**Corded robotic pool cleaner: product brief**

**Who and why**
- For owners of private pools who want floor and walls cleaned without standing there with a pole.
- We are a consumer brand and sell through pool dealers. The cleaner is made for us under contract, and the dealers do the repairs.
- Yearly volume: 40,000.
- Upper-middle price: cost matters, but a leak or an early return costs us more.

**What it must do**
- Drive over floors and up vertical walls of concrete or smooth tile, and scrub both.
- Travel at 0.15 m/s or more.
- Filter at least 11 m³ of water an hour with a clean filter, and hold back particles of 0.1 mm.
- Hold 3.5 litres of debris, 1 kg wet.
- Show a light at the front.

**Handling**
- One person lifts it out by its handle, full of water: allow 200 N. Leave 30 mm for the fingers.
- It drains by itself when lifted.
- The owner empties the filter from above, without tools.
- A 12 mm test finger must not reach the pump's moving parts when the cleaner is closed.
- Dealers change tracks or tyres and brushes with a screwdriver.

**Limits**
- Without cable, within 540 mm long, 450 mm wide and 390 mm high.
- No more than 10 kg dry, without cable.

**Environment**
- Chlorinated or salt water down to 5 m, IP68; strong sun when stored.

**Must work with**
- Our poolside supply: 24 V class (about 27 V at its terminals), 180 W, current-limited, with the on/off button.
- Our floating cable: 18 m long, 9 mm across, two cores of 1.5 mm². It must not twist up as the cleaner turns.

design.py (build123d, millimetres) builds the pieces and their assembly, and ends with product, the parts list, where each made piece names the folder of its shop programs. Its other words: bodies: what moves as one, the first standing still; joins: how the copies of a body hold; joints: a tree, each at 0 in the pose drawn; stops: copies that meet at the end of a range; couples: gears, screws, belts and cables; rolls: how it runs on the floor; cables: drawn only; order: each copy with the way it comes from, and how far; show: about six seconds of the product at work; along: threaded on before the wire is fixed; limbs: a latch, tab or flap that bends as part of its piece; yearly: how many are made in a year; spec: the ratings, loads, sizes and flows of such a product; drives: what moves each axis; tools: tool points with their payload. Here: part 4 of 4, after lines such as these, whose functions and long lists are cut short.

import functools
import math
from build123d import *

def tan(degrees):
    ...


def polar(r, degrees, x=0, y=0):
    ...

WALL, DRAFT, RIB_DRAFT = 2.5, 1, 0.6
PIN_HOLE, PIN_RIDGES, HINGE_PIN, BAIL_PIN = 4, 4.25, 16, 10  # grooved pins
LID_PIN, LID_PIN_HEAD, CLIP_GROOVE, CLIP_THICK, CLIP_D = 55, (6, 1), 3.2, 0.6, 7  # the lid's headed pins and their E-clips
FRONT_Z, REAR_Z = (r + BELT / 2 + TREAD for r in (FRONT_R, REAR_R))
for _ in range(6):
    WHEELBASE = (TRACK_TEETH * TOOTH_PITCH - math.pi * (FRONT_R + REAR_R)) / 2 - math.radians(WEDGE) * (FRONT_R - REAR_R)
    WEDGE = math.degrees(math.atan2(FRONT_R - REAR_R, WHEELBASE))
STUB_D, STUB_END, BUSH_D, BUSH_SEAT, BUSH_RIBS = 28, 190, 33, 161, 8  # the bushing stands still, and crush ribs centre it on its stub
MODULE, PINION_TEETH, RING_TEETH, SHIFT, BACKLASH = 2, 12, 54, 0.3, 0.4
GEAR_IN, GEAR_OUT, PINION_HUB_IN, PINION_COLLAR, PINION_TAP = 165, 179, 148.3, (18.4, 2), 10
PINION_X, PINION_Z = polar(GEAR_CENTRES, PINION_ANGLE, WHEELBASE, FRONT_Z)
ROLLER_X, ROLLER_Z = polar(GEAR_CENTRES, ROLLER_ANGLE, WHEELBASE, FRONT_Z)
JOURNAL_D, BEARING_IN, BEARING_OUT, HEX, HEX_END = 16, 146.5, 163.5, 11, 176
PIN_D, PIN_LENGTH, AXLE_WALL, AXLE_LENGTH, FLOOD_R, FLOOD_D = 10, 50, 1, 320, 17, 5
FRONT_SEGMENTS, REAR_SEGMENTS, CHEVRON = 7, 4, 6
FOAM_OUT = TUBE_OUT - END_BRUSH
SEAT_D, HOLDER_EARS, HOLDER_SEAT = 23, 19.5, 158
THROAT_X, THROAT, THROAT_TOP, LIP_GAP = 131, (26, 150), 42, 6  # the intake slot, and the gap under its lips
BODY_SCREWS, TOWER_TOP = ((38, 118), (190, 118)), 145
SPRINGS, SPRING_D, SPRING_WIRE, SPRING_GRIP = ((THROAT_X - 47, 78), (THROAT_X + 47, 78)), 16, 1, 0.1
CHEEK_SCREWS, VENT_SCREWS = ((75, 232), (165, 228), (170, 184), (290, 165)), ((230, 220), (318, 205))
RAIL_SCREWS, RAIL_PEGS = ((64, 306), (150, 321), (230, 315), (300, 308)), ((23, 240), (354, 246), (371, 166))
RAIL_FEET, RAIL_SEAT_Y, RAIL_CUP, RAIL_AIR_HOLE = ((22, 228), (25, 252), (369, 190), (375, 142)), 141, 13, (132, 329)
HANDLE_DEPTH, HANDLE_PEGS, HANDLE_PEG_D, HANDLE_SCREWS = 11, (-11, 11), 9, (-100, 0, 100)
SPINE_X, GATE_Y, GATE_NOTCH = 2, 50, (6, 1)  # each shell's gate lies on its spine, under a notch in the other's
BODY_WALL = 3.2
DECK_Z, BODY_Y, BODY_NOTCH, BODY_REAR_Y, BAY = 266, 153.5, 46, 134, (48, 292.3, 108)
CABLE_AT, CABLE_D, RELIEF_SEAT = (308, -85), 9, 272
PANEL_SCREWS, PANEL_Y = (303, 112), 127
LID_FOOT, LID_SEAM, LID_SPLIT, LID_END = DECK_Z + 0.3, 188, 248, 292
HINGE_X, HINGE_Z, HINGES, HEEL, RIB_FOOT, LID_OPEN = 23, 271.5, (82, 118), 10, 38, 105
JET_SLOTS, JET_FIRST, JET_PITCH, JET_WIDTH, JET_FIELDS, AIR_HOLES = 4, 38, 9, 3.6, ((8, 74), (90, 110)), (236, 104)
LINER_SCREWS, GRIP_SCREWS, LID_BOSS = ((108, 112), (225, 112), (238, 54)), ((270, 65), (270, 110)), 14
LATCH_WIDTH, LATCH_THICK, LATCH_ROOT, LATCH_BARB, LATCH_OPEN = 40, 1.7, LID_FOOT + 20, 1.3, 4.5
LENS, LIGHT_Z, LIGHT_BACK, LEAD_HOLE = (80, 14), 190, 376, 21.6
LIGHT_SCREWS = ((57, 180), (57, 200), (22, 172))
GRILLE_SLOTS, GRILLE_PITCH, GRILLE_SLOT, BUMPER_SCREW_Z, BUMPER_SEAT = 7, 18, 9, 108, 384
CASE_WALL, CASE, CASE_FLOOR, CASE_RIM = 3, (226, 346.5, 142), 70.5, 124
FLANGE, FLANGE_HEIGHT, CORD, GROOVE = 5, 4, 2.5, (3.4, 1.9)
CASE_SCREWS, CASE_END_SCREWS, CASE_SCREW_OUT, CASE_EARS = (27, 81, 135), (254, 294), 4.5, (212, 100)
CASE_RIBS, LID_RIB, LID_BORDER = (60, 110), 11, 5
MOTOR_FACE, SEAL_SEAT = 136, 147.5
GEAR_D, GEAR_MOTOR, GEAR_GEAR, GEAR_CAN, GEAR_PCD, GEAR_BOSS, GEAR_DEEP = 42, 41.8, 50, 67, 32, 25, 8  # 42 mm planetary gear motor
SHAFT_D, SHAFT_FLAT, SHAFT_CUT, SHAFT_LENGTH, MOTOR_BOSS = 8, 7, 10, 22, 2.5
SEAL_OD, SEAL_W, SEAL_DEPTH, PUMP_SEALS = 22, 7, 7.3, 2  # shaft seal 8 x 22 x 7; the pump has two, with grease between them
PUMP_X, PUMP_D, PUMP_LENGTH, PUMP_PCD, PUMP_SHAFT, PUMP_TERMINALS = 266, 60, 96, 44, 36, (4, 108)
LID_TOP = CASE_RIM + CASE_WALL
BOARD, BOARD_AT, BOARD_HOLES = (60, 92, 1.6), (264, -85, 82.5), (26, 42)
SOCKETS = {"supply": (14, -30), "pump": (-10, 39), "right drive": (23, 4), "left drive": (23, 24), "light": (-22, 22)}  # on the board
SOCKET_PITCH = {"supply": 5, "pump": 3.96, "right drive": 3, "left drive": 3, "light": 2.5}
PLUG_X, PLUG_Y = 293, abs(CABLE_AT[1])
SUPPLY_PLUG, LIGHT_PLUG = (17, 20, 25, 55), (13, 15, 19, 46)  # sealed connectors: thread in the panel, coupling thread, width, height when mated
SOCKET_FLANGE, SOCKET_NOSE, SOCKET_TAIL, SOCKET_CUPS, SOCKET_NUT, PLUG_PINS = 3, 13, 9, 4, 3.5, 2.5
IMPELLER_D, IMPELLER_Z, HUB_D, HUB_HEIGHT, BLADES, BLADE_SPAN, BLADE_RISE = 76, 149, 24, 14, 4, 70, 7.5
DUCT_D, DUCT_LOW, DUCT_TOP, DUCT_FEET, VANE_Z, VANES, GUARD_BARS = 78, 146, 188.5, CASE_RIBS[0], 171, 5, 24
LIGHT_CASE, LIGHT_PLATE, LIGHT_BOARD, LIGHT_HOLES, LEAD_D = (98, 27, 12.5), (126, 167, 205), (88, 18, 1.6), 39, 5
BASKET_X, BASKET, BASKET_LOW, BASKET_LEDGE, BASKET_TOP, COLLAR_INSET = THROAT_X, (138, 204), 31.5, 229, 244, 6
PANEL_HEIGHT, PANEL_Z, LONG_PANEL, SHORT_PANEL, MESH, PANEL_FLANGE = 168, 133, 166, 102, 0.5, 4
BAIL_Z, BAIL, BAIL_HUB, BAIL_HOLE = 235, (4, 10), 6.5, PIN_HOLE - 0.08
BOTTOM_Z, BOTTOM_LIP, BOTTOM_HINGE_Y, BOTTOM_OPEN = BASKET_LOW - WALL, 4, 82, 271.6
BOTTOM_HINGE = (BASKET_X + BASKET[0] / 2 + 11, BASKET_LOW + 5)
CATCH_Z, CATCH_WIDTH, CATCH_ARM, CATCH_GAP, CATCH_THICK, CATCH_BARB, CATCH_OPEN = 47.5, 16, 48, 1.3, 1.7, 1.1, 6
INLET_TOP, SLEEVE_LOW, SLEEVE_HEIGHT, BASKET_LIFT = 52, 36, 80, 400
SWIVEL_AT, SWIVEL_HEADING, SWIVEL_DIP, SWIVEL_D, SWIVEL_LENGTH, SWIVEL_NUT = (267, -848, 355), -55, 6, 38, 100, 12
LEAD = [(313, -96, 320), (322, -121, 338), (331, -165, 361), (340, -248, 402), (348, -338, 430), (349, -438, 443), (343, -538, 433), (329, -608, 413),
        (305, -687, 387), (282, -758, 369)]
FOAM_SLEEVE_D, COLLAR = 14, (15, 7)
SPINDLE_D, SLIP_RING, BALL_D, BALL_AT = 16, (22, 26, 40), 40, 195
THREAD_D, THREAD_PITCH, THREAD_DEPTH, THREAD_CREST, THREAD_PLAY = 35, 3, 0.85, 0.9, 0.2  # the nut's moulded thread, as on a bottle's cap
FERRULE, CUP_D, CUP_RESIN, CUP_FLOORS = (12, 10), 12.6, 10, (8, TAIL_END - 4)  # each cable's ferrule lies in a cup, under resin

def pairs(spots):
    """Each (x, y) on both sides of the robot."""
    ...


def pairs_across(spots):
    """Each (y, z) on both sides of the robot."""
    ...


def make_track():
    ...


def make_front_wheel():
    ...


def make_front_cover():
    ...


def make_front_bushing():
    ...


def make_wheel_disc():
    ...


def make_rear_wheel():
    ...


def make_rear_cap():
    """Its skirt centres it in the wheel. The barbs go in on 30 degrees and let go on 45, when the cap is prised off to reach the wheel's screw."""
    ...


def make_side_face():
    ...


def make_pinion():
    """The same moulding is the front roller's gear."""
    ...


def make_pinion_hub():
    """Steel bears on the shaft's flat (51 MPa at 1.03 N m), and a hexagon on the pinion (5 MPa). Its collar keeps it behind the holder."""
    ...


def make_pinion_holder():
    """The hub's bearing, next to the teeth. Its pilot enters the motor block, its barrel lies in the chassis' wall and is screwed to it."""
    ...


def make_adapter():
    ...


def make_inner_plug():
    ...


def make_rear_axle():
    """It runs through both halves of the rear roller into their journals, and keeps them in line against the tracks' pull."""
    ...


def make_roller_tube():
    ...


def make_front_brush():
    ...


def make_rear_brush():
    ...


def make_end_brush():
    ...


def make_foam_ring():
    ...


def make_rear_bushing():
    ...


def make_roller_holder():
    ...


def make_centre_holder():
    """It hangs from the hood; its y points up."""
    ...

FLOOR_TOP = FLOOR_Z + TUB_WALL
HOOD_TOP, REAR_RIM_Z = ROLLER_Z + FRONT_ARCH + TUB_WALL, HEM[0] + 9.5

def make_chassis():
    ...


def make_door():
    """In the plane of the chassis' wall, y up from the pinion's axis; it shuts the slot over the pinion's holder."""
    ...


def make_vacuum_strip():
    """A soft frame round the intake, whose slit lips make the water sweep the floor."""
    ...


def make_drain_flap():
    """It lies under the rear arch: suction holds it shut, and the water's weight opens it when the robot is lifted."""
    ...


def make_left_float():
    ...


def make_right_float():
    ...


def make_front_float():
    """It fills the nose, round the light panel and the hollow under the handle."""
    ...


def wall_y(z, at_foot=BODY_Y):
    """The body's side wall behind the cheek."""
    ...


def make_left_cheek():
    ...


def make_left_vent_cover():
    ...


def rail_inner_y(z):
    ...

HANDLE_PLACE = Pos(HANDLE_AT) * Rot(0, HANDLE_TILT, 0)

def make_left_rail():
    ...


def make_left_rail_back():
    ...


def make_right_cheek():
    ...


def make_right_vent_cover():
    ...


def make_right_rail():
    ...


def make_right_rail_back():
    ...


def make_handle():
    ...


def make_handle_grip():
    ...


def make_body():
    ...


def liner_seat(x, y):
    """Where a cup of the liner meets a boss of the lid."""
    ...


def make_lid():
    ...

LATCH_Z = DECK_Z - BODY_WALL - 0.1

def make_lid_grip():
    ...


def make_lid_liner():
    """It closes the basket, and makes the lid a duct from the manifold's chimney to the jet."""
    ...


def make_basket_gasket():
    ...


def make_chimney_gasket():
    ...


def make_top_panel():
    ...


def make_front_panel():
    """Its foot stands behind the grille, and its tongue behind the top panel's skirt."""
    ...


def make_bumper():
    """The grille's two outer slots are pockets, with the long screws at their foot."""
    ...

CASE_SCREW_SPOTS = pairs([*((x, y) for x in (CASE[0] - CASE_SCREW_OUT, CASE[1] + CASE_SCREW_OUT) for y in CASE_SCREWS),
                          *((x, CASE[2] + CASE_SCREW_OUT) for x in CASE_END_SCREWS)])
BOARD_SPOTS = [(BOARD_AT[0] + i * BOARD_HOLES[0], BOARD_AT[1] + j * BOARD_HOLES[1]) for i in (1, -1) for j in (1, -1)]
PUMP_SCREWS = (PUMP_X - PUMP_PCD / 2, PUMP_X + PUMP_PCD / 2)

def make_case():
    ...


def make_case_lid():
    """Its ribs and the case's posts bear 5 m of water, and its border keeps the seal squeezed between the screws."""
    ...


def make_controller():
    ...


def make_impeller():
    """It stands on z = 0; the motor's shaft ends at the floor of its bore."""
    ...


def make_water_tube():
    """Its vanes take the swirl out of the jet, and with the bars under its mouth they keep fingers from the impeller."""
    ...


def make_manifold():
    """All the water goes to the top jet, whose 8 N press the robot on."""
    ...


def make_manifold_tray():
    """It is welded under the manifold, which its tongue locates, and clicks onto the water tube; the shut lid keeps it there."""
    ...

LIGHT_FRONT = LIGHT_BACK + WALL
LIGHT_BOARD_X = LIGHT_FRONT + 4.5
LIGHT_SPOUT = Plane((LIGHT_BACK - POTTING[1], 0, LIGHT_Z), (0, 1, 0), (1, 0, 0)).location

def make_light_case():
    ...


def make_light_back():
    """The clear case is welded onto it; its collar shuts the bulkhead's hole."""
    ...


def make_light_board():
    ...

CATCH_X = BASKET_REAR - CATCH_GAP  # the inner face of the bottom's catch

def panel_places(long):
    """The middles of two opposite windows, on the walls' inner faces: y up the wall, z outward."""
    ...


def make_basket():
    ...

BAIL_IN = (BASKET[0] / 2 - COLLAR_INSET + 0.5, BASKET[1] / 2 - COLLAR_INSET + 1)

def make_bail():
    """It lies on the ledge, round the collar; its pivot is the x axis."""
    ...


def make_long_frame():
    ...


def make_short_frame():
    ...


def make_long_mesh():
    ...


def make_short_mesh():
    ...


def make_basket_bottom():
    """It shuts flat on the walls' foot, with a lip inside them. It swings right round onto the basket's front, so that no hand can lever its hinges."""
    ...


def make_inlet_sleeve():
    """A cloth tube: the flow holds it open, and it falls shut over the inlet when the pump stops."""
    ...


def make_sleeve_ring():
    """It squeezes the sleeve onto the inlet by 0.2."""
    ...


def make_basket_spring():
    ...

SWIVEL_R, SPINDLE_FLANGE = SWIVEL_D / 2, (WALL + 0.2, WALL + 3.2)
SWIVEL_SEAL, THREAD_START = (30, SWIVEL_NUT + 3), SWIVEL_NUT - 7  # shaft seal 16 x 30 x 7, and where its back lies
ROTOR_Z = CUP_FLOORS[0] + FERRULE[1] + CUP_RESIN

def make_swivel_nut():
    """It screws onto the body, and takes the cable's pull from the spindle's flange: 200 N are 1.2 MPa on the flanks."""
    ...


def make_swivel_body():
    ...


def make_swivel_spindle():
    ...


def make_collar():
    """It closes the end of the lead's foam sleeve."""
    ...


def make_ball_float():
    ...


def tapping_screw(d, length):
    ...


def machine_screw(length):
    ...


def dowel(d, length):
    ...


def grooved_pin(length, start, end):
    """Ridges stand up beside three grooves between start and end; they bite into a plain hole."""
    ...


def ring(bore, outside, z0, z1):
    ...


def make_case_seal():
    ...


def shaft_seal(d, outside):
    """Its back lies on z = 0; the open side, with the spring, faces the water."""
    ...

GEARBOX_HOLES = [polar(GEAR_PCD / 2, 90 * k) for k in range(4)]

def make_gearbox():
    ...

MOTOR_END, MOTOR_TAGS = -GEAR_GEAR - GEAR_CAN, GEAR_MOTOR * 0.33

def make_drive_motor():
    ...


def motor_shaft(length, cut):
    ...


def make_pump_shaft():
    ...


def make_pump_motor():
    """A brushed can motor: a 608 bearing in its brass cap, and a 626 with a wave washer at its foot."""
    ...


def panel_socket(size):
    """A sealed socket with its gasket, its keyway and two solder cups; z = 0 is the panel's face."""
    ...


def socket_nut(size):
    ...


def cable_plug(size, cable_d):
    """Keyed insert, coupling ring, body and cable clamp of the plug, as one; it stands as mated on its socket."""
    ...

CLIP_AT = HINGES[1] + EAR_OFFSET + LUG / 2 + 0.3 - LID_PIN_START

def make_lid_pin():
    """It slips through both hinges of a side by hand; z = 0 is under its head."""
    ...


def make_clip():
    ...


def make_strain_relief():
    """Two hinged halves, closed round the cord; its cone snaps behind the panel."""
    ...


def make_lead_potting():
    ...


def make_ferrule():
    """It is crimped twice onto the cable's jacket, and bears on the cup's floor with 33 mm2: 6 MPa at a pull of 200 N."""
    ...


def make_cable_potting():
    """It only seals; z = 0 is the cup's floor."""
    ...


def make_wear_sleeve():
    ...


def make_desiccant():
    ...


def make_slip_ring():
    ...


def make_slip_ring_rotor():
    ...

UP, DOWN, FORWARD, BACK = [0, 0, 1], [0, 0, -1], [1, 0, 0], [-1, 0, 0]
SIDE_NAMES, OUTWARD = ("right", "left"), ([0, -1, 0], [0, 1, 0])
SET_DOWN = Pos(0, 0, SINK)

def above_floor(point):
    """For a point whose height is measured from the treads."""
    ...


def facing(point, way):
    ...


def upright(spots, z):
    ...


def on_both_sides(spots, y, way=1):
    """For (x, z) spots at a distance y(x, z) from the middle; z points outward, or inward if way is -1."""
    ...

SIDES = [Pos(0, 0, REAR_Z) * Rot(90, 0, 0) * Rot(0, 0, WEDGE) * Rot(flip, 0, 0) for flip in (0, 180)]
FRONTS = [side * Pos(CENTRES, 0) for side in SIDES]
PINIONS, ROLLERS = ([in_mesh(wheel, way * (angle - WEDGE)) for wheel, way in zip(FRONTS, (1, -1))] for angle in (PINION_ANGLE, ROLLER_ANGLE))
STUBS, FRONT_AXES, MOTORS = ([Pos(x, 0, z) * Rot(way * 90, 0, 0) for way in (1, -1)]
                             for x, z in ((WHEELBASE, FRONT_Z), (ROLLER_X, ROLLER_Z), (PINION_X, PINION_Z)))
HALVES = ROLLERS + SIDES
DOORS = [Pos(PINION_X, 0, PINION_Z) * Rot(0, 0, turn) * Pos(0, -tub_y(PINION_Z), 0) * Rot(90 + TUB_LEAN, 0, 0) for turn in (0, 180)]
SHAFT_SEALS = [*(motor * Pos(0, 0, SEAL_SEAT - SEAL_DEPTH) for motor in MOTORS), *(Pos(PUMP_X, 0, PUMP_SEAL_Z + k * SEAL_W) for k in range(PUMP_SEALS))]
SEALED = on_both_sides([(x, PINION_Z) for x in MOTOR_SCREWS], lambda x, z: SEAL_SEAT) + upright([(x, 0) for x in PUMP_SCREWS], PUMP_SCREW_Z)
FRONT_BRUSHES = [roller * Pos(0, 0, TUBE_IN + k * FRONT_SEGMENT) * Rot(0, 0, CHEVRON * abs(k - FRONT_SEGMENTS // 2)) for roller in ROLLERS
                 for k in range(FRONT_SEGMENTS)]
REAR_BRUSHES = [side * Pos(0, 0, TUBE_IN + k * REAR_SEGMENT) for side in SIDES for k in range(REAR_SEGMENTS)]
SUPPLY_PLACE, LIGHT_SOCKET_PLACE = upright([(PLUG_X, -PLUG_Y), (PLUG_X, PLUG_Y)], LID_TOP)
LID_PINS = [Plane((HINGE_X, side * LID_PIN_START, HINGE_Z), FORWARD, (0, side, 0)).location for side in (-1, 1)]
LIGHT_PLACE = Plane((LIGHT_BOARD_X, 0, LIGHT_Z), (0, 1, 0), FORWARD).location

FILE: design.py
SWIVEL_WAY = Vector(*polar(1, SWIVEL_HEADING), -tan(SWIVEL_DIP)).normalized()
COLLAR_WAY = (Vector(LEAD[-1]) - LEAD[-2]).normalized()
SWIVEL = facing(SWIVEL_AT, SWIVEL_WAY)
CUPS = [SWIVEL * Pos(0, 0, floor) * Rot(flip, 0, 0) for floor, flip in zip(CUP_FLOORS, (0, 180))]

# The screws and pins, by what they hold
AXLE_SCREWS = [*(axle * Pos(0, 0, STUB_END + 2.8) for axle in STUBS), Pos(PUMP_X, 0, IMPELLER_Z + HUB_HEIGHT), *(p * Pos(0, 0, GEAR_OUT) for p in PINIONS)]
SCREWS = {
    "holders": on_both_sides([(ROLLER_X + x, ROLLER_Z) for x in (-HOLDER_EARS, HOLDER_EARS)], lambda x, z: HOLDER_SEAT + WALL),
    "centre holder": [Pos(ROLLER_X, 0, HOOD_TOP + 0.4)],
    "roller gears": [place * Pos(0, 0, GEAR_OUT) for place in ROLLERS],
    "rear wheels": [place * Pos(0, 0, HEX_END + WALL) for place in SIDES],
    "motor block": upright(pairs([CASE_EARS]), CASE_RIM),
    "water tube": upright(pairs([(PUMP_X, DUCT_FEET)]), DUCT_LOW + WALL),
    "body": upright(pairs(BODY_SCREWS), TOWER_TOP + WALL),
    "top panel": upright(pairs([PANEL_SCREWS]), DECK_Z + WALL),
    "rail feet": on_both_sides(RAIL_FEET, lambda x, z: RAIL_SEAT_Y + WALL)}
SMALL_SCREWS = {
    "case lid": upright(CASE_SCREW_SPOTS, LID_TOP),
    "cheeks": on_both_sides(CHEEK_SCREWS + VENT_SCREWS, lambda x, z: wall_y(z + 1.5) - BODY_WALL, -1),
    "pinion holders": on_both_sides([(PINION_X + x, PINION_Z) for x in (-HOLDER_EARS, HOLDER_EARS)], lambda x, z: HOLDER_SEAT + WALL),
    "rails": on_both_sides(RAIL_SCREWS, lambda x, z: rail_inner_y(z) + RAIL_CUP, -1),
    "handle": [HANDLE_PLACE * facing((SPINE_X, y, -WALL), DOWN) for y in HANDLE_SCREWS],
    "liner": [facing((x, y, liner_seat(x, y) - WALL), DOWN) for x, y in pairs(LINER_SCREWS + GRIP_SCREWS)],
    "light panel": [facing((LIGHT_FRONT, y, z), FORWARD) for y, z in pairs_across(LIGHT_SCREWS)],
    "controller": upright(BOARD_SPOTS, BOARD_AT[2] + BOARD[2]),
    "light board": [LIGHT_PLACE * Pos(x, 0, LIGHT_BOARD[2]) for x in (LIGHT_HOLES, -LIGHT_HOLES)]}
HINGE_PINS = {"bottom": on_both_sides([BOTTOM_HINGE], lambda x, z: BOTTOM_HINGE_Y - HINGE_PIN / 2)}
BAIL_PINS = {"bail": [facing((BASKET_X + way * (BAIL_IN[0] + BAIL_HUB - BAIL_PIN), 0, BAIL_Z), (way, 0, 0)) for way in (1, -1)]}
FASTENERS = {"Screw": SCREWS, "Small screw": SMALL_SCREWS, "Hinge pin": HINGE_PINS, "Bail pin": BAIL_PINS}


def places(groups):
    return [place for group in groups.values() for place in group]


def copies(piece, *numbers):
    return [f"{piece}-{k}" for k in numbers]


def fasteners(what):
    """The names of the screws or pins that hold it."""
    piece, groups = next((piece, groups) for piece, groups in FASTENERS.items() if what in groups)
    first = sum(len(groups[name]) for name in list(groups)[:list(groups).index(what)]) + 1
    return copies(piece, *range(first, first + len(groups[what])))


def placed(spots, piece):
    return [SET_DOWN * spot * piece for spot in spots]


if __name__ == "__main__":
    assembly = Compound(children=[
        SET_DOWN * make_chassis(),  # Chassis-1
        SET_DOWN * make_vacuum_strip(),  # Vacuum strip-1
        SET_DOWN * make_drain_flap(),  # Drain flap-1
        *placed(upright(pairs(SPRINGS), FLOOR_TOP), make_basket_spring()),  # Basket spring
        SET_DOWN * make_right_float(),  # Right float-1
        SET_DOWN * make_left_float(),  # Left float-1
        *placed(DOORS, make_door()),  # Door
        *placed([axle * Pos(0, 0, STUB_END) for axle in STUBS], ring(4, 5, -8, 0)),  # Brass insert
        *placed(STUBS, make_front_bushing()),  # Front bushing
        *placed(FRONTS, make_front_wheel()),  # Front wheel
        *placed(STUBS, make_wheel_disc()),  # Wheel disc
        *placed(AXLE_SCREWS, machine_screw(10)),  # Axle screw
        *placed(FRONTS, make_front_cover()),  # Front cover
        *placed(SIDES, make_side_face()),  # Side face
        *placed(SIDES, make_track()),  # Track
        *placed(HALVES, make_roller_tube()),  # Roller tube
        *placed(HALVES, make_adapter()),  # Adapter
        *placed(HALVES, make_inner_plug()),  # Inner plug
        SET_DOWN * FRONT_AXES[0] * Pos(0, 0, -PIN_LENGTH / 2) * dowel(PIN_D, PIN_LENGTH),  # Centre pin-1
        SET_DOWN * SIDES[0] * make_rear_axle(),  # Rear axle-1
        SET_DOWN * FRONT_AXES[0] * make_centre_holder(),  # Centre holder-1
        *placed(FRONT_AXES, make_roller_holder()),  # Roller holder
        *placed(ROLLERS, make_pinion()),  # Roller gear
        *placed(FRONT_BRUSHES, make_front_brush()),  # Front brush
        *placed(REAR_BRUSHES, make_rear_brush()),  # Rear brush
        *placed(SIDES, make_foam_ring()),  # Foam ring
        *placed([side * Pos(0, 0, FOAM_OUT) for side in SIDES], make_end_brush()),  # End brush
        *placed(SIDES, make_rear_bushing()),  # Rear bushing
        *placed(SIDES, make_rear_wheel()),  # Rear wheel
        *placed(SIDES, make_rear_cap()),  # Rear cap
        SET_DOWN * make_case(),  # Case-1
        SET_DOWN * Pos(0, 0, CASE_RIM - GROOVE[1] / 2) * make_case_seal(),  # Case seal-1
        SET_DOWN * make_case_lid(),  # Case lid-1
        *placed(SHAFT_SEALS, shaft_seal(SHAFT_D, SEAL_OD)),  # Shaft seal
        *placed([m * Pos(0, 0, MOTOR_FACE) for m in MOTORS], make_gearbox()),  # Drive gearbox
        *placed([m * Pos(0, 0, MOTOR_FACE) for m in MOTORS], make_drive_motor()),  # Drive motor
        *placed([p * Pos(0, 0, MOTOR_FACE) for p in PINIONS], motor_shaft(SHAFT_LENGTH, SHAFT_CUT)),  # Drive shaft
        *placed(PINIONS, make_pinion_hub()),  # Pinion hub
        *placed(MOTORS, make_pinion_holder()),  # Pinion holder
        *placed(PINIONS, make_pinion()),  # Pinion
        SET_DOWN * Pos(PUMP_X, 0, CASE_RIM) * make_pump_motor(),  # Pump motor-1
        SET_DOWN * Pos(PUMP_X, 0, CASE_RIM) * make_pump_shaft(),  # Pump shaft-1
        *placed(SEALED, machine_screw(16)),  # Motor screw
        *placed([place * Pos(0, 0, -0.4) for place in SEALED], Torus(2.5, 0.5)),  # Screw seal
        SET_DOWN * Pos(BOARD_AT) * make_controller(),  # Controller-1
        SET_DOWN * Pos(BOARD_AT[0] - 4, sum(CASE_RIBS) / 2, CASE_FLOOR + CASE_WALL) * make_desiccant(),  # Desiccant bag-1
        SET_DOWN * SUPPLY_PLACE * panel_socket(SUPPLY_PLUG),  # Supply socket-1
        SET_DOWN * SUPPLY_PLACE * Pos(0, 0, -CASE_WALL) * socket_nut(SUPPLY_PLUG),  # Supply socket nut-1
        SET_DOWN * SUPPLY_PLACE * cable_plug(SUPPLY_PLUG, CABLE_D),  # Supply plug-1
        SET_DOWN * LIGHT_SOCKET_PLACE * panel_socket(LIGHT_PLUG),  # Light socket-1
        SET_DOWN * LIGHT_SOCKET_PLACE * Pos(0, 0, -CASE_WALL) * socket_nut(LIGHT_PLUG),  # Light socket nut-1
        SET_DOWN * LIGHT_SOCKET_PLACE * cable_plug(LIGHT_PLUG, LEAD_D),  # Light plug-1
        SET_DOWN * Pos(PUMP_X, 0, IMPELLER_Z) * make_impeller(),  # Impeller-1
        SET_DOWN * make_water_tube(),  # Water tube-1
        SET_DOWN * make_manifold_tray(),  # Manifold tray-1
        SET_DOWN * make_manifold(),  # Manifold-1
        SET_DOWN * make_body(),  # Body-1
        SET_DOWN * make_light_back(),  # Light back-1
        SET_DOWN * LIGHT_SPOUT * make_lead_potting(),  # Lead potting-1
        SET_DOWN * LIGHT_PLACE * make_light_board(),  # Light board-1
        SET_DOWN * make_light_case(),  # Light case-1
        SET_DOWN * make_front_float(),  # Front float-1
        SET_DOWN * make_front_panel(),  # Front panel-1
        SET_DOWN * make_bumper(),  # Bumper-1
        *placed([facing((BUMPER_SEAT + WALL, side * GRILLE_PITCH * (GRILLE_SLOTS // 2), BUMPER_SCREW_Z), FORWARD) for side in (-1, 1)], tapping_screw(4, 19)),  # Long screw
        SET_DOWN * make_top_panel(),  # Top panel-1
        SET_DOWN * Pos(*CABLE_AT, RELIEF_SEAT) * make_strain_relief(),  # Strain relief-1
        SET_DOWN * make_right_rail_back(),  # Right rail back-1
        SET_DOWN * make_left_rail_back(),  # Left rail back-1
        SET_DOWN * make_right_rail(),  # Right rail-1
        SET_DOWN * make_left_rail(),  # Left rail-1
        SET_DOWN * HANDLE_PLACE * make_handle(),  # Handle-1
        SET_DOWN * HANDLE_PLACE * make_handle_grip(),  # Handle grip-1
        SET_DOWN * make_right_cheek(),  # Right cheek-1
        SET_DOWN * make_left_cheek(),  # Left cheek-1
        SET_DOWN * make_right_vent_cover(),  # Right vent cover-1
        SET_DOWN * make_left_vent_cover(),  # Left vent cover-1
        SET_DOWN * make_lid(),  # Lid-1
        SET_DOWN * make_lid_grip(),  # Lid grip-1
        SET_DOWN * make_lid_liner(),  # Lid liner-1
        SET_DOWN * make_basket_gasket(),  # Basket gasket-1
        SET_DOWN * make_chimney_gasket(),  # Chimney gasket-1
        *placed(LID_PINS, make_lid_pin()),  # Lid pin
        *placed([pin * Pos(0, 0, CLIP_AT) for pin in LID_PINS], make_clip()),  # Lid pin clip
        SET_DOWN * make_basket(),  # Basket-1
        SET_DOWN * Pos(BASKET_X, 0, BAIL_Z) * make_bail(),  # Bail-1
        *placed(panel_places(True), make_long_frame()),  # Long filter frame
        *placed(panel_places(True), make_long_mesh()),  # Long filter mesh
        *placed(panel_places(False), make_short_frame()),  # Short filter frame
        *placed(panel_places(False), make_short_mesh()),  # Short filter mesh
        SET_DOWN * make_basket_bottom(),  # Basket bottom-1
        SET_DOWN * make_inlet_sleeve(),  # Inlet sleeve-1
        SET_DOWN * make_sleeve_ring(),  # Sleeve ring-1
        SET_DOWN * facing(LEAD[-1], COLLAR_WAY) * make_collar(),  # Cable collar-1
        SET_DOWN * SWIVEL * make_swivel_spindle(),  # Swivel spindle-1
        SET_DOWN * SWIVEL * make_slip_ring_rotor(),  # Slip ring rotor-1
        SET_DOWN * SWIVEL * make_slip_ring(),  # Slip ring-1
        SET_DOWN * SWIVEL * make_swivel_body(),  # Swivel body-1
        SET_DOWN * SWIVEL * Pos(0, 0, SPINDLE_FLANGE[1]) * make_wear_sleeve(),  # Wear sleeve-1
        SET_DOWN * SWIVEL * Pos(0, 0, SWIVEL_SEAL[1]) * Rot(180, 0, 0) * shaft_seal(SPINDLE_D, SWIVEL_SEAL[0]),  # Swivel seal-1
        SET_DOWN * SWIVEL * make_swivel_nut(),  # Swivel nut-1
        *placed(CUPS, make_ferrule()),  # Ferrule
        *placed(CUPS, make_cable_potting()),  # Cable potting
        SET_DOWN * SWIVEL * Pos(0, 0, BALL_AT) * make_ball_float(),  # Ball float-1
        *placed(places(SCREWS), tapping_screw(4, 13)),  # Screw
        *placed(places(SMALL_SCREWS), tapping_screw(2.9, 9.5)),  # Small screw
        *placed(places(HINGE_PINS), grooved_pin(HINGE_PIN, HINGE_PIN / 3, 2 * HINGE_PIN / 3)),  # Hinge pin
        *placed(places(BAIL_PINS), grooved_pin(BAIL_PIN, BAIL_PIN / 2, BAIL_PIN - 0.5)),  # Bail pin
    ])


# ---------------------------------------------------------------- product

DARK, BLUE, GREY, PALE, PETROL, WHITE, BLACK = "#3a444e", "#0a6cf0", "#6f7d85", "#c8cccc", "#0a84b8", "#eef0ec", "#1c1e20"
MADE = {
    ("ASA", DARK): "Chassis, Door, Body, Right vent cover, Left vent cover, Lid, Lid grip, Lid liner, Front panel",
    ("ASA", BLUE): "Right cheek, Left cheek, Top panel",
    ("ASA", GREY): "Right rail, Left rail, Right rail back, Left rail back, Handle, Handle grip, Bumper",
    ("ASA", PETROL): "Side face, Front cover, Rear cap, Rear wheel",
    ("ASA", WHITE): "Swivel body, Swivel spindle",
    ("PP", WHITE): "Swivel nut",
    ("acetal (POM)", WHITE): "Pinion, Roller gear, Front bushing, Wheel disc, Rear bushing, Adapter, Inner plug, Roller holder, Centre holder, "
                             "Pinion holder",
    ("PP-GF30", DARK): "Case, Case lid, Impeller",
    ("PP", PALE): "Basket, Bail, Basket bottom, Sleeve ring",
    ("PP", BLACK): "Front wheel, Long filter frame, Short filter frame, Water tube, Cable collar",
    ("PVC", PALE): "Roller tube",
    ("TPU", PALE): "Track",
    ("TPE", PALE): "Front brush, Rear brush, End brush, Vacuum strip",
    ("rubber EPDM", BLACK): "Drain flap",
    ("foam", WHITE): "Foam ring, Right float, Left float, Front float",  # the rings are open PVA foam, the floats closed polystyrene
    ("foam", BLUE): "Ball float",
    ("foam", BLACK): "Basket gasket, Chimney gasket",  # closed-cell EPDM sponge
    ("copolyester", "clear"): "Manifold, Manifold tray, Light case, Light back",
    ("fabric", WHITE): "Long filter mesh, Short filter mesh, Inlet sleeve",
    ("stainless steel 304", "steel"): "Basket spring",
    ("stainless steel 316", "steel"): "Rear axle",
    ("sintered stainless steel", "steel"): "Pinion hub",
    ("FR4", "green"): "Controller, Light board"}
DRIVE = "planetary gear motor 42 mm, 24 V, 110 rpm, 2.7 N m, stainless shaft with a 10 mm flat"
PUMP = "brushed dc pump motor 60 x 96, 24 V, 75 W, 2800 rpm, 0.25 N m, ball bearings, stainless shaft, thermal protector"
RESIN = "two-part polyurethane potting resin, poured round"
RING = "slip ring capsule 22 x 26, 2 ways, 30 V, 10 A"


def unit(name, material, finish, grams, *threads):
    return {"bought": name, "material": material, "finish": finish, "grams": grams} | ({"threads": list(threads)} if threads else {})


def thread(d, pitch, x, y, z0, z1, male=False):
    return {"male": male, "d": d, "pitch": pitch, "from": [x, y, z0], "to": [x, y, z1]}


def stainless(name):
    return {"bought": name, "material": "stainless steel 316", "finish": "stainless steel"}


def connector(what, size, cable_d, grams):
    """The socket, its nut and the plug of a sealed connector."""
    (panel, nose), name = size[:2], f"IP68 circular connector size {size[0]}, 2 ways, 10 A"
    parts = {"socket": ("panel socket with gasket", thread(panel, 1, 0, 0, 0, -SOCKET_TAIL, True), thread(nose, 1, 0, 0, SOCKET_FLANGE, SOCKET_NOSE, True)),
             "socket nut": ("nut of the socket", thread(panel, 1, 0, 0, 0, -SOCKET_NUT)),
             "plug": (f"plug with clamp and gland for a {cable_d} mm cable", thread(nose, 1, 0, 0, SOCKET_FLANGE + 1, SOCKET_NOSE))}
    return {f"{what} {part}": unit(f"{name}: {text}", "pa6", "black plastic", weight, *threads) for (part, (text, *threads)), weight in zip(parts.items(), grams)}

PIECES = {name: {"folder": name.lower().replace(" ", "_"), "material": material, "finish": f"{colour} plastic" if colour.startswith("#") else colour}
          for (material, colour), names in MADE.items() for name in names.split(", ")} | {
    "Screw": stainless("TAPPING 4x13"), "Long screw": stainless("TAPPING 4x19"), "Small screw": stainless("TAPPING 2.9x9.5"),
    "Axle screw": stainless("ISO7045 M4x10"), "Motor screw": stainless("ISO7045 M4x16"),  # both are bought with a locking patch
    "Centre pin": stainless("ISO2338 10x50"),
    "Hinge pin": stainless("grooved pin 4 x 16, centre grooves, stainless, DIN 1475") | {"grams": 1.5},
    "Lid pin": stainless("clevis pin 4 x 55 with head and groove for a retaining washer, stainless") | {"grams": 5.7},
    "Lid pin clip": stainless("DIN6799 3.2"),
    "Bail pin": stainless("grooved pin 4 x 10, half-length grooves, stainless, DIN 1472") | {"grams": 1},
    "Brass insert": {"bought": "INSERT M4x8"}, "Screw seal": {"bought": "ORING 4x1", "material": "rubber EPDM"},
    "Case seal": unit("O-ring 250 x 2.5, EPDM", "rubber EPDM", "black rubber", 4.5),
    "Shaft seal": unit("rotary pressure shaft seal 8 x 22 x 7, 5 bar, greased, nbr, stainless spring", "rubber", "black rubber", 5.1),
    "Swivel seal": unit("rotary shaft seal 16 x 30 x 7, type A, greased, nbr, stainless spring", "rubber", "black rubber", 8),
    "Wear sleeve": stainless("shaft wear sleeve for a 16 shaft, 11 long, ground, stainless") | {"grams": 1.2},
    "Ferrule": stainless("crimp ferrule 12 x 10 for a 9 mm cable, stainless") | {"grams": 3.4},
    "Drive gearbox": unit(DRIVE, "steel and zinc", "steel", 350, *(thread(4, 0.7, x, y, 0, -GEAR_DEEP) for x, y in GEARBOX_HOLES)),
    "Drive motor": unit(DRIVE, "zinc steel", "grey zinc steel", 340),
    "Drive shaft": unit(DRIVE, "stainless steel 316", "steel", 11.8),
    "Pump motor": unit(PUMP, "zinc steel", "grey zinc steel", 1150, *(thread(4, 0.7, x - PUMP_X, 0, 0, -GEAR_DEEP) for x in PUMP_SCREWS)),
    "Pump shaft": unit(PUMP, "stainless steel 316", "steel", 16, thread(4, 0.7, 0, 0, PUMP_SHAFT, PUMP_SHAFT - 10)),
    **connector("Supply", SUPPLY_PLUG, CABLE_D, (8, 1, 20)), **connector("Light", LIGHT_PLUG, LEAD_D, (4, 0.7, 10)),
    "Strain relief": unit("strain relief bushing, hole 15.9 x 14.3, round cord 9.2", "pa6", "black plastic", 2.99),
    "Cable potting": unit(f"{RESIN} a 9 mm cable", "polyurethane", "black plastic", 0.7),
    "Lead potting": unit(f"{RESIN} a 5 mm lead", "polyurethane", "black plastic", 0.2),
    "Desiccant bag": unit("silica gel bag 20 g", "fabric", "#d9c9a0 plastic", 20),
    "Slip ring": unit(RING, "PBT", "black plastic", 22), "Slip ring rotor": unit(RING, "PBT", "black plastic", 4)}
PIECES["Roller gear"]["folder"] = PIECES["Pinion"]["folder"]


def half_roller(k):
    return [f"{piece}-{k}" for piece in ("Roller tube", "Adapter", "Inner plug")]


def brushes(piece, count, k):
    return copies(piece, *range((k - 1) * count + 1, k * count + 1))


def front_sleeves(k):
    return brushes("Front brush", FRONT_SEGMENTS, k)


def rear_sleeves(k):
    return [*brushes("Rear brush", REAR_SEGMENTS, k), f"Foam ring-{k}", f"End brush-{k}"]


def hinge(name, moves, at, axis, on="frame", **more):
    return {"name": name, "type": "hinge", "on": on, "moves": moves, "at": above_floor(at), "axis": list(axis)} | more


def put(what, way, travel):
    return {"put": [what] if isinstance(what, str) else list(what), "from": list(way), "travel": travel}


def group(name, first, *steps):
    return {"group": name, "steps": [{"put": [first]}, *steps]}


def each_side(names, travel, way=1):
    """The first half of the copies from the right, the rest from the left; from the middle if way is -1."""
    half = len(names) // 2
    return [put(some, [way * v for v in outward], travel) for some, outward in zip((names[:half], names[half:]), OUTWARD)]


def pair(piece, travel):
    return each_side(copies(piece, 1, 2), travel)


def roller_half(k, sleeves):
    outward = OUTWARD[(k - 1) % 2]
    return group(f"roller half {k}", f"Roller tube-{k}", *(put(sleeve, outward, 145) for sleeve in sleeves), put(f"Adapter-{k}", outward, 25),
                 put(f"Inner plug-{k}", [-v for v in outward], 30))


def filter_panel(size, k):
    place = panel_places(size == "Long")[k - 1]
    inward = [round(-8 * v, 2) for v in Plane(place).z_dir]
    return [group(f"{size} panel {k}", f"{size} filter mesh-{k}", put(f"{size} filter frame-{k}", Plane(place).z_dir, 10)),
            {"put": [f"@{size} panel {k}"], "path": [inward, [0, 0, -200]]}]


BODIES = {"frame": []}
JOINTS, COUPLES, DRIVES, JOINS = [], [], [], []
for k, side in enumerate(SIDE_NAMES, 1):
    y = OUTWARD[k - 1][1] * GEAR_IN
    BODIES |= {f"{side} pinion": [f"Pinion-{k}", f"Pinion hub-{k}", f"Drive shaft-{k}", f"Axle screw-{k + 3}"],
               f"{side} front wheel": [f"Front wheel-{k}", f"Front cover-{k}"],
               f"{side} front roller": [*half_roller(k), *front_sleeves(k), f"Roller gear-{k}", fasteners("roller gears")[k - 1]],
               f"{side} rear wheel": [*half_roller(k + 2), *rear_sleeves(k), f"Rear wheel-{k}", f"Rear cap-{k}", fasteners("rear wheels")[k - 1]]}
    JOINTS += [hinge(f"{side} {name}", f"{side} {body}", (x, y, z), (0, 1, 0)) for name, body, x, z in (
        ("pinion", "pinion", PINION_X, PINION_Z), ("front wheel", "front wheel", WHEELBASE, FRONT_Z), ("front roller", "front roller", ROLLER_X, ROLLER_Z),
        ("rear wheel", "rear wheel", 0, REAR_Z))]
    COUPLES += [{"follows": f"{side} pinion", "drive": f"{side} front wheel", "ratio": RING_TEETH / PINION_TEETH,
                 "between": [f"Pinion-{k}", f"Front wheel-{k}"]},
                {"follows": f"{side} front roller", "drive": f"{side} front wheel", "ratio": RING_TEETH / PINION_TEETH,
                 "between": [f"Roller gear-{k}", f"Front wheel-{k}"]},
                {"follows": f"{side} rear wheel", "drive": f"{side} front wheel", "between": [f"Rear wheel-{k}", f"Front wheel-{k}"], "belt": f"Track-{k}"}]
    # The motor turns the pinion. Its bridge holds it to 1.2 A, or 1.03 N m, which the ring gear makes 4 at the wheel, or 60 N on the track.
    DRIVES.append({"joint": f"{side} front wheel", "by": [f"Drive gearbox-{k}", f"Drive shaft-{k}"], "rated": 4, "peak": 4, "speed": 145})
    JOINS += [[f"Front cover-{k}", f"Front wheel-{k}", "snap"], [f"Rear cap-{k}", f"Rear wheel-{k}", "snap"],
              *([sleeve, f"Roller tube-{k}", "press"] for sleeve in front_sleeves(k)), *([sleeve, f"Roller tube-{k + 2}", "press"] for sleeve in rear_sleeves(k)),
              [f"Side face-{k}", "Chassis-1", "snap"], [f"Rear bushing-{k}", "Chassis-1", "snap"], [f"Front bushing-{k}", "Chassis-1", "press"],
              [f"Brass insert-{k}", "Chassis-1", "press"],  # its knurl is melted in
              [f"Shaft seal-{k}", "Case-1", "press"], [f"Shaft seal-{k + 2}", "Case lid-1", "press"],
              *(join for size in ("Long", "Short") for join in ([f"{size} filter frame-{k}", f"{size} filter mesh-{k}", "overmould"],
                                                                [f"{size} filter frame-{k}", "Basket-1", "snap"]))]
JOINS += [[f"{plug}-{k}", f"Roller tube-{k}", "press"] for plug in ("Adapter", "Inner plug") for k in range(1, 5)]
JOINS += [[pin, holder, "press"] for what, holder in (("bottom", "Basket-1"), ("bail", "Bail-1")) for pin in fasteners(what)]
JOINS += [[spring, "Chassis-1", "press"] for spring in copies("Basket spring", 1, 2, 3, 4)]  # the foot coil also snaps under barbs
JOINS += [
    ["Vacuum strip-1", "Chassis-1", "snap"], ["Drain flap-1", "Chassis-1", "snap"], ["Centre pin-1", "Centre holder-1", "press"],
    ["Basket gasket-1", "Lid liner-1", "glue"], ["Chimney gasket-1", "Lid liner-1", "glue"],
    ["Desiccant bag-1", "Case-1", "rests"], ["Manifold tray-1", "Water tube-1", "snap"],
    ["Manifold-1", "Manifold tray-1", "weld"], ["Light case-1", "Light back-1", "weld"],  # ultrasonic; the ridges that melt aren't drawn
    ["Strain relief-1", "Top panel-1", "snap"], ["Inlet sleeve-1", "Basket bottom-1", "press"], ["Sleeve ring-1", "Inlet sleeve-1", "press"],
    ["Slip ring rotor-1", "Swivel spindle-1", "press"], ["Slip ring-1", "Swivel body-1", "press"], ["Swivel seal-1", "Swivel body-1", "press"],
    ["Swivel nut-1", "Swivel body-1", "snap"],  # screwed on, until its detents click
    ["Wear sleeve-1", "Swivel spindle-1", "glue"],  # epoxy fills the spindle's draft, and lets no water under the sleeve
    ["Lead potting-1", "Light back-1", "glue"], ["Cable potting-1", "Swivel spindle-1", "glue"], ["Cable potting-2", "Swivel body-1", "glue"]]
BODIES |= {"impeller": ["Impeller-1", "Pump shaft-1", "Axle screw-3"],
           "lid": ["Lid-1", "Lid grip-1", "Lid liner-1", "Basket gasket-1", "Chimney gasket-1", *fasteners("liner"), *copies("Lid pin", 1, 2),
                   *copies("Lid pin clip", 1, 2)],
           "basket": ["Basket-1", *fasteners("bottom"), *(f"{size} filter {part}-{k}" for size in ("Long", "Short") for part in ("frame", "mesh")
                                                          for k in (1, 2))],
           "bail": ["Bail-1", *fasteners("bail")],
           "basket bottom": ["Basket bottom-1", "Inlet sleeve-1", "Sleeve ring-1"],
           "swivel": ["Swivel body-1", "Swivel nut-1", "Swivel seal-1", "Slip ring-1", "Ferrule-2", "Cable potting-2", "Ball float-1"]}
JOINTS += [hinge("pump", "impeller", (PUMP_X, 0, IMPELLER_Z), UP),
           hinge("lid", "lid", (HINGE_X, 0, HINGE_Z), (0, -1, 0), range=[0, LID_OPEN], after={"lid latch": LATCH_OPEN}, holds_by=["Lid grip-1", "Body-1"]),
           {"name": "basket", "type": "slide", "on": "frame", "moves": "basket", "at": above_floor((BASKET_X, 0, BASKET_LOW)), "axis": UP,
            "range": [0, BASKET_LIFT], "comes_out": True, "holds_by": "hand", "after": {"lid": LID_OPEN}},
           hinge("bail", "bail", (BASKET_X, 0, BAIL_Z), FORWARD, "basket", range=[0, 180], after={"lid": LID_OPEN}, holds_by="hand"),
           hinge("basket bottom", "basket bottom", (BOTTOM_HINGE[0], 0, BOTTOM_HINGE[1]), (0, -1, 0), "basket", range=[0, BOTTOM_OPEN],
                 after={"lid": LID_OPEN, "basket": BASKET_LIFT, "basket catch": CATCH_OPEN}, holds_by=["Basket bottom-1", "Basket-1"]),
           hinge("swivel", "swivel", SWIVEL_AT, SWIVEL_WAY)]
DRIVES.append({"joint": "pump", "by": ["Pump motor-1", "Pump shaft-1"], "rated": 0.25, "peak": 0.35, "speed": 16800})

ORDER = [
    {"put": ["Chassis-1"]}, *pair("Brass insert", 12), put("Vacuum strip-1", DOWN, 20), put("Drain flap-1", DOWN, 90),
    put(copies("Basket spring", 1, 2, 3, 4), UP, 200),
    *(roller_half(k, front_sleeves(k)) for k in (1, 2)),
    group("front roller", "Centre holder-1", put("Centre pin-1", OUTWARD[0], 40), *each_side(["@roller half 1", "@roller half 2"], 30),
          *pair("Roller holder", 35), *pair("Roller gear", 20), *each_side(fasteners("roller gears"), 20)),
    put("@front roller", DOWN, 100), *each_side(fasteners("holders"), 20), put(fasteners("centre holder"), UP, 20),
    *(roller_half(k + 2, rear_sleeves(k)) for k in (1, 2)),
    group("rear roller", "Rear axle-1", *each_side(["@roller half 3", "@roller half 4"], AXLE_LENGTH / 2 + 10), *pair("Rear bushing", 35),
          *pair("Rear wheel", 20), *each_side(fasteners("rear wheels"), 30)),
    put("@rear roller", BACK, 90), put(["Right float-1", "Left float-1"], UP, 140),
    group("block lid", "Case lid-1", put("Shaft seal-3", UP, 20), put("Shaft seal-4", UP, 15), put(["Pump motor-1", "Pump shaft-1"], DOWN, 45),
          put(copies("Screw seal", 5, 6), UP, 10), put(copies("Motor screw", 5, 6), UP, 25),
          put(["Supply socket-1", "Light socket-1"], UP, 25), put(["Supply socket nut-1", "Light socket nut-1"], DOWN, 15)),
    group("motor block", "Case-1", *pair("Shaft seal", 12),
          *({"put": [f"Drive {part}-{k}" for part in ("gearbox", "motor", "shaft")], "path": [[0, -outward[1] * (SHAFT_LENGTH + 1), 0], [0, 0, 60]]}
            for k, outward in enumerate(OUTWARD, 1)),
          *each_side(copies("Screw seal", 1, 2, 3, 4), 10), *each_side(copies("Motor screw", 1, 2, 3, 4), 20),
          put("Controller-1", UP, 60), put(fasteners("controller"), UP, 60), put("Desiccant bag-1", UP, 60), put("Case seal-1", UP, 10),
          put("@block lid", UP, 110), put(fasteners("case lid"), UP, 20),
          put("Impeller-1", UP, 20), put("Axle screw-3", UP, 15), put("Water tube-1", UP, 30), put(fasteners("water tube"), UP, 50),
          *pair("Pinion hub", 15), *pair("Pinion holder", 35), *pair("Pinion", 15), *each_side(copies("Axle screw", 4, 5), 15)),
    put("@motor block", UP, 190), *each_side(fasteners("pinion holders"), 20), put(fasteners("motor block"), UP, 40),
    *(put(f"Door-{k}", Plane(door).y_dir, 35) for k, door in enumerate(DOORS, 1)),
    *pair("Front bushing", 35), *pair("Front wheel", 35), *pair("Wheel disc", 15), *pair("Axle screw", 15), *pair("Side face", 55), *pair("Track", 45),
    *pair("Front cover", 10), *pair("Rear cap", 10),
    group("light panel", "Light back-1", put("Light board-1", FORWARD, 10), put(fasteners("light board"), FORWARD, 10), put("Light case-1", FORWARD, 15),
          {"put": ["Lead potting-1"], "in_place": "poured"}),
    group("top panel", "Top panel-1", put("Strain relief-1", UP, 30)),
    group("handle", "Handle-1", put("Handle grip-1", -Plane(HANDLE_PLACE).z_dir, 20), put(fasteners("handle"), -Plane(HANDLE_PLACE).z_dir, 25)),
    group("upper body", "Body-1", put("@light panel", FORWARD, 40), put(fasteners("light panel"), FORWARD, 25), put("Front float-1", FORWARD, 60),
          put("Front panel-1", FORWARD, 50),
          put("Bumper-1", FORWARD, 50), put(copies("Long screw", 1, 2), FORWARD, 50), put("@top panel", UP, 110), put(fasteners("top panel"), UP, 35),
          put("Right rail back-1", OUTWARD[0], 50), put("@handle", OUTWARD[1], 30), put("Left rail back-1", OUTWARD[1], 60),
          *each_side(fasteners("rail feet"), 25),
          *each_side(["Right rail-1", "Left rail-1"], 40), *each_side(fasteners("rails"), 25, -1), *each_side(["Right cheek-1", "Left cheek-1"], 50),
          *each_side(["Right vent cover-1", "Left vent cover-1"], 30),
          *each_side(fasteners("cheeks"), 12, -1)),
    put("@upper body", UP, 200), put(fasteners("body"), UP, 140),
    {"put": ["Supply plug-1", "Light plug-1"], "path": [[0, 0, 15], [-110, 0, 0], [0, 0, 180]]},  # by hand, through the bay
    group("manifold", "Manifold tray-1", put("Manifold-1", UP, 10)),
    {"put": ["@manifold"], "path": [[0, 0, 11], [-110, 0, 0], [0, 0, 160]]},
    group("basket bottom", "Basket bottom-1", put("Inlet sleeve-1", UP, 30), put("Sleeve ring-1", UP, 90)),
    group("basket", "Basket-1", *(step for size in ("Long", "Short") for k in (1, 2) for step in filter_panel(size, k)), put("Bail-1", UP, 20),
          *(put(pin, way, 15) for pin, way in zip(fasteners("bail"), (FORWARD, BACK))), put("@basket bottom", DOWN, 100), *each_side(fasteners("bottom"), 45)),
    put("@basket", UP, 320),
    group("lid", "Lid liner-1", put("Lid-1", UP, 40), put("Lid grip-1", UP, 40), put(fasteners("liner"), DOWN, 40),
          put(["Basket gasket-1", "Chimney gasket-1"], DOWN, 40)),
    put("@lid", UP, 100), *each_side(copies("Lid pin", 1, 2), LID_PIN + 1, -1), put(copies("Lid pin clip", 1, 2), BACK, 30),
    group("spindle", "Swivel spindle-1", put("Wear sleeve-1", SWIVEL_WAY, 40), put("Ferrule-1", SWIVEL_WAY, 40), {"put": ["Cable potting-1"], "in_place": "poured"}),
    group("swivel", "Swivel body-1", put("Ferrule-2", -SWIVEL_WAY, 130), {"put": ["Cable potting-2"], "in_place": "poured"},
          put(["Slip ring-1", "Slip ring rotor-1"], -SWIVEL_WAY, 70), put("Swivel seal-1", -SWIVEL_WAY, 15), put("@spindle", -SWIVEL_WAY, 40),
          put("Swivel nut-1", -SWIVEL_WAY, 25) | {"lead": THREAD_PITCH, "at": above_floor(SWIVEL_AT)}),
    put("Cable collar-1", COLLAR_WAY, 15), put("@swivel", SWIVEL_WAY, 30), put("Ball float-1", SWIVEL_WAY, 50)]


def cable(d, finish, *points, body="frame"):
    """Each point is followed by the cable's heading there."""
    return {"d": d, "finish": finish, "through": [[body, above_floor(p), list(way)] for p, way in zip(points[::2], points[1::2])]}


def afloat(d, finish, points):
    """A cable that curves freely through its points."""
    ways = [(Vector(b) - a).normalized() for a, b in zip(points[:1] + points, points[1:] + points[-1:])]
    return cable(d, finish, *(item for point in zip(points, ways) for item in point))


def socket(name, way=0):
    x, y = SOCKETS[name]
    return BOARD_AT[0] + x, BOARD_AT[1] + y + way * SOCKET_PITCH[name] / 2, BOARD_AT[2] + BOARD[2] + 1


def on_swivel(z):
    return Vector(SWIVEL_AT) + SWIVEL_WAY * z


def motor_leads(side, y):
    """From a socket to the two tags at the inner end of a drive motor."""
    return [cable(1.8, colour, socket(f"{side} drive", way), UP, (PINION_X - 25 + way, -28, 111 + 3 * way), (0.15, 1, 0),
                  (PINION_X - 6, y, PINION_Z + way * MOTOR_TAGS), FORWARD,
                  (PINION_X - 1.5, y, PINION_Z + way * MOTOR_TAGS), FORWARD) for way, colour in COLOURS]


TAG_Y = MOTOR_FACE + MOTOR_END - 4.5
CABLE_BLUE, LEAD_DARK = "#0b74c4 rubber", "#123a66 rubber"
SLEEVE_START = (*CABLE_AT, RELIEF_SEAT + 16)
LOOP_R = 3 * CABLE_D  # the lead's slack lets its plug out through the bay
SOCKET_CUP_Z = LID_TOP - SOCKET_TAIL - SOCKET_CUPS
COLOURS = ((1, "red rubber"), (-1, "black rubber"))

# Rails: 24 V at J1, behind a thermal cut-off (10 A, 77 C); it comes through the floating cable, the swivel's slip ring, the short lead and the sealed
#   supply plug from the poolside supply (180 W, about 27 V; it limits its current, and its button starts and stops all drives). The loads take 155 W at
#   the most. 3.3 V, 0.1 A from a regulator on the controller, for its microcontroller and its gyroscope and accelerometer, which need no cable.
# Pump motor, 4 A: a 6.3 A fuse, a MOSFET with shunt and diode, J2, two 1.5 mm2 leads; the shunt's amplifier (0.4 V an ampere) tells a blocked impeller,
#   a full basket, and air at the waterline.
# Right and left drive motor: a DRV8871 bridge each, which limits it to 1.2 A; J3 and J4, two 0.75 mm2 leads each. There are no brakes or encoders.
# Light panel, 40 mA: a 0.1 A resettable fuse, a transistor, J5, two 0.25 mm2 leads to the sealed light socket, its plug and a two-core lead.
# The leads between the case's lid and the controller lie in loops, and are plugged in with the lid 110 up.
CABLES = [
    cable(CABLE_D, LEAD_DARK, (PLUG_X, -PLUG_Y, LID_TOP + SUPPLY_PLUG[3] - 12), UP, (PLUG_X, -PLUG_Y, LID_TOP + SUPPLY_PLUG[3]), UP,
          (PLUG_X - LOOP_R, -PLUG_Y, 209), BACK, (PLUG_X - 2 * LOOP_R, -PLUG_Y - LOOP_R, 212), OUTWARD[0], (PLUG_X - LOOP_R, -PLUG_Y - 2 * LOOP_R, 217), FORWARD,
          (CABLE_AT[0] - LOOP_R, -PLUG_Y - 2 * LOOP_R, 220), (1, 0, 0.2), (CABLE_AT[0], -PLUG_Y - LOOP_R, 230), (0, 1, 0.2), (*CABLE_AT, 262), UP, SLEEVE_START, UP),
    afloat(FOAM_SLEEVE_D, CABLE_BLUE, [SLEEVE_START, Vector(SLEEVE_START) + (0, 0, 6), *LEAD]),
    cable(CABLE_D, LEAD_DARK, LEAD[-1], COLLAR_WAY, Vector(LEAD[-1]) + COLLAR_WAY * COLLAR[1], COLLAR_WAY, on_swivel(-4), SWIVEL_WAY,
          on_swivel(ROTOR_Z), SWIVEL_WAY),
    cable(CABLE_D, CABLE_BLUE, on_swivel(SLIP_RING[2] + SLIP_RING[1]), SWIVEL_WAY, on_swivel(BALL_AT), SWIVEL_WAY, on_swivel(BALL_AT + BALL_D), SWIVEL_WAY,
          body="swivel"),
    *(cable(2.4, colour, (PLUG_X, way * PLUG_PINS - PLUG_Y, SOCKET_CUP_Z), DOWN, (282, way * PLUG_PINS - PLUG_Y, 103 + 1.5 * way), BACK,
            (252, -68, 103 + 1.5 * way), BACK, (235, -92, 103 + 1.5 * way), OUTWARD[0], (252, -128, 103 + 1.5 * way), FORWARD,
            Vector(socket("supply", way)) + (0, 0, 8), DOWN, socket("supply", way), DOWN) for way, colour in COLOURS),
    *(cable(2.4, colour, Vector(socket("pump")) + (2 * way, 0, 0), UP, (248 + 2 * way, -62, 114), OUTWARD[0], (246 + 2 * way, -100, 115), OUTWARD[0],
            (259, -115, 115 + 1.5 * way), FORWARD, (PUMP_X + 6 + 2 * way, -100, 114), OUTWARD[1],
            (PUMP_X + way * PUMP_TERMINALS[0], -PUMP_D / 2 - 5.5, PUMP_TERMINALS[1]), OUTWARD[1]) for way, colour in COLOURS),
    *motor_leads("right", -TAG_Y), *motor_leads("left", TAG_Y),
    *(cable(1.5, colour, socket("light", way), UP, (256, -52, 120 + way), (1, 0.3, 0), (292, -30, 120 + way), (0.5, 1, 0), (302, 0, 120 + way), OUTWARD[1],
            (280, 45, 108 + way), (-1, 1, -0.3), (240, 90, 100 + way), OUTWARD[1], (264, 122, 100 + way), FORWARD, (288, 100, 102 + way), (0.2, -1, 0),
            (PLUG_X, PLUG_Y - way * PLUG_PINS, SOCKET_CUP_Z), UP) for way, colour in COLOURS),
    cable(LEAD_D, "black rubber", (PLUG_X, PLUG_Y, LID_TOP + LIGHT_PLUG[3] - 12), UP, (PLUG_X, PLUG_Y, 195), UP, (308, 70, 218), (0.6, -0.8, 0),
          (322, 40, 202), (0.1, -0.8, -0.5), (326, 18, LIGHT_Z), (0.15, -1, 0), (344, 0, LIGHT_Z), FORWARD, (LIGHT_BOARD_X, 0, LIGHT_Z), FORWARD)]

product = {
    "name": "Robotic pool cleaner",
    "yearly": 40000,
    "pieces": PIECES,
    "bodies": BODIES,
    "joins": JOINS,
    "joints": JOINTS,
    "couples": COUPLES,
    "drives": DRIVES,
    "tools": [{"on": "Basket bottom-1", "at": above_floor((BASKET_X, 0, BASKET_LOW)), "payload_kg": 1}],  # wet debris
    "stops": [{"joint": "lid", "at": LID_OPEN, "between": ["Lid-1", "Body-1"]}, {"joint": "basket", "at": 0, "between": ["Basket bottom-1", "Chassis-1"]},
              {"joint": "basket bottom", "at": BOTTOM_OPEN, "between": ["Basket bottom-1", "Long filter frame-1"]}],
    "limbs": [{"name": "lid latch", "of": "Lid grip-1", "box": [[LID_END - 4, -LATCH_WIDTH / 2 - 1, LATCH_Z - 6],
                                                                [LID_END + 3, LATCH_WIDTH / 2 + 1, LATCH_ROOT - 0.5]],
               "at": above_floor((LID_END - 1.2, 0, LATCH_ROOT - 0.5)), "axis": [0, 1, 0], "range": [0, LATCH_OPEN]},
              {"name": "basket catch", "of": "Basket bottom-1", "box": [[CATCH_X - 3, -CATCH_ARM / 2 - 1, BASKET_LOW],
                                                                        [CATCH_X + 0.5, CATCH_ARM / 2 + 1, CATCH_Z + 11]],
               "at": above_floor((CATCH_X - CATCH_THICK / 2, 0, BASKET_LOW)), "axis": [0, -1, 0], "range": [0, CATCH_OPEN]}],
    "rolls": {"along": FORWARD, "wheels": [[f"{side} front wheel", f"Front wheel-{k}"] for k, side in enumerate(SIDE_NAMES, 1)]},
    "cables": CABLES,
    "order": ORDER,
    "show": [{"move": {"roll": 450, "pump": 5400, "swivel": 180}, "light": True, "seconds": 2.5, "steady": True},
             {"move": {"roll": 180, "pump": 8640, "swivel": 0}, "seconds": 1.5, "steady": True},
             {"move": {"lid latch": LATCH_OPEN}, "seconds": 0.2}, {"move": {"lid": LID_OPEN}, "seconds": 1}, {"move": {"bail": 90}, "seconds": 0.5},
             {"move": {"basket": 250}, "seconds": 1}],
    "spec": {"grams": 9000,
             "volts": 24, "watts": 180, "ip": 68,
             "loads": [{"on": "Handle-1", "newtons": 200, "way": UP}],  # lifted out, full of water
             "flows": [{"of": "water", "in": above_floor((THROAT_X, 0, FLOOR_TOP)), "out": above_floor((BASKET_X, 0, PANEL_Z)),
                        "bore": THROAT[0] - 2},  # from the floor to the mesh
                       {"of": "water", "in": above_floor((BASKET_X + BASKET[0] / 2 + 10, 0, PANEL_Z)),
                        "out": above_floor((JET_FIRST + 2 * JET_PITCH, 35, 300)), "bore": JET_WIDTH - 1}]},  # from the mesh to the jet
}
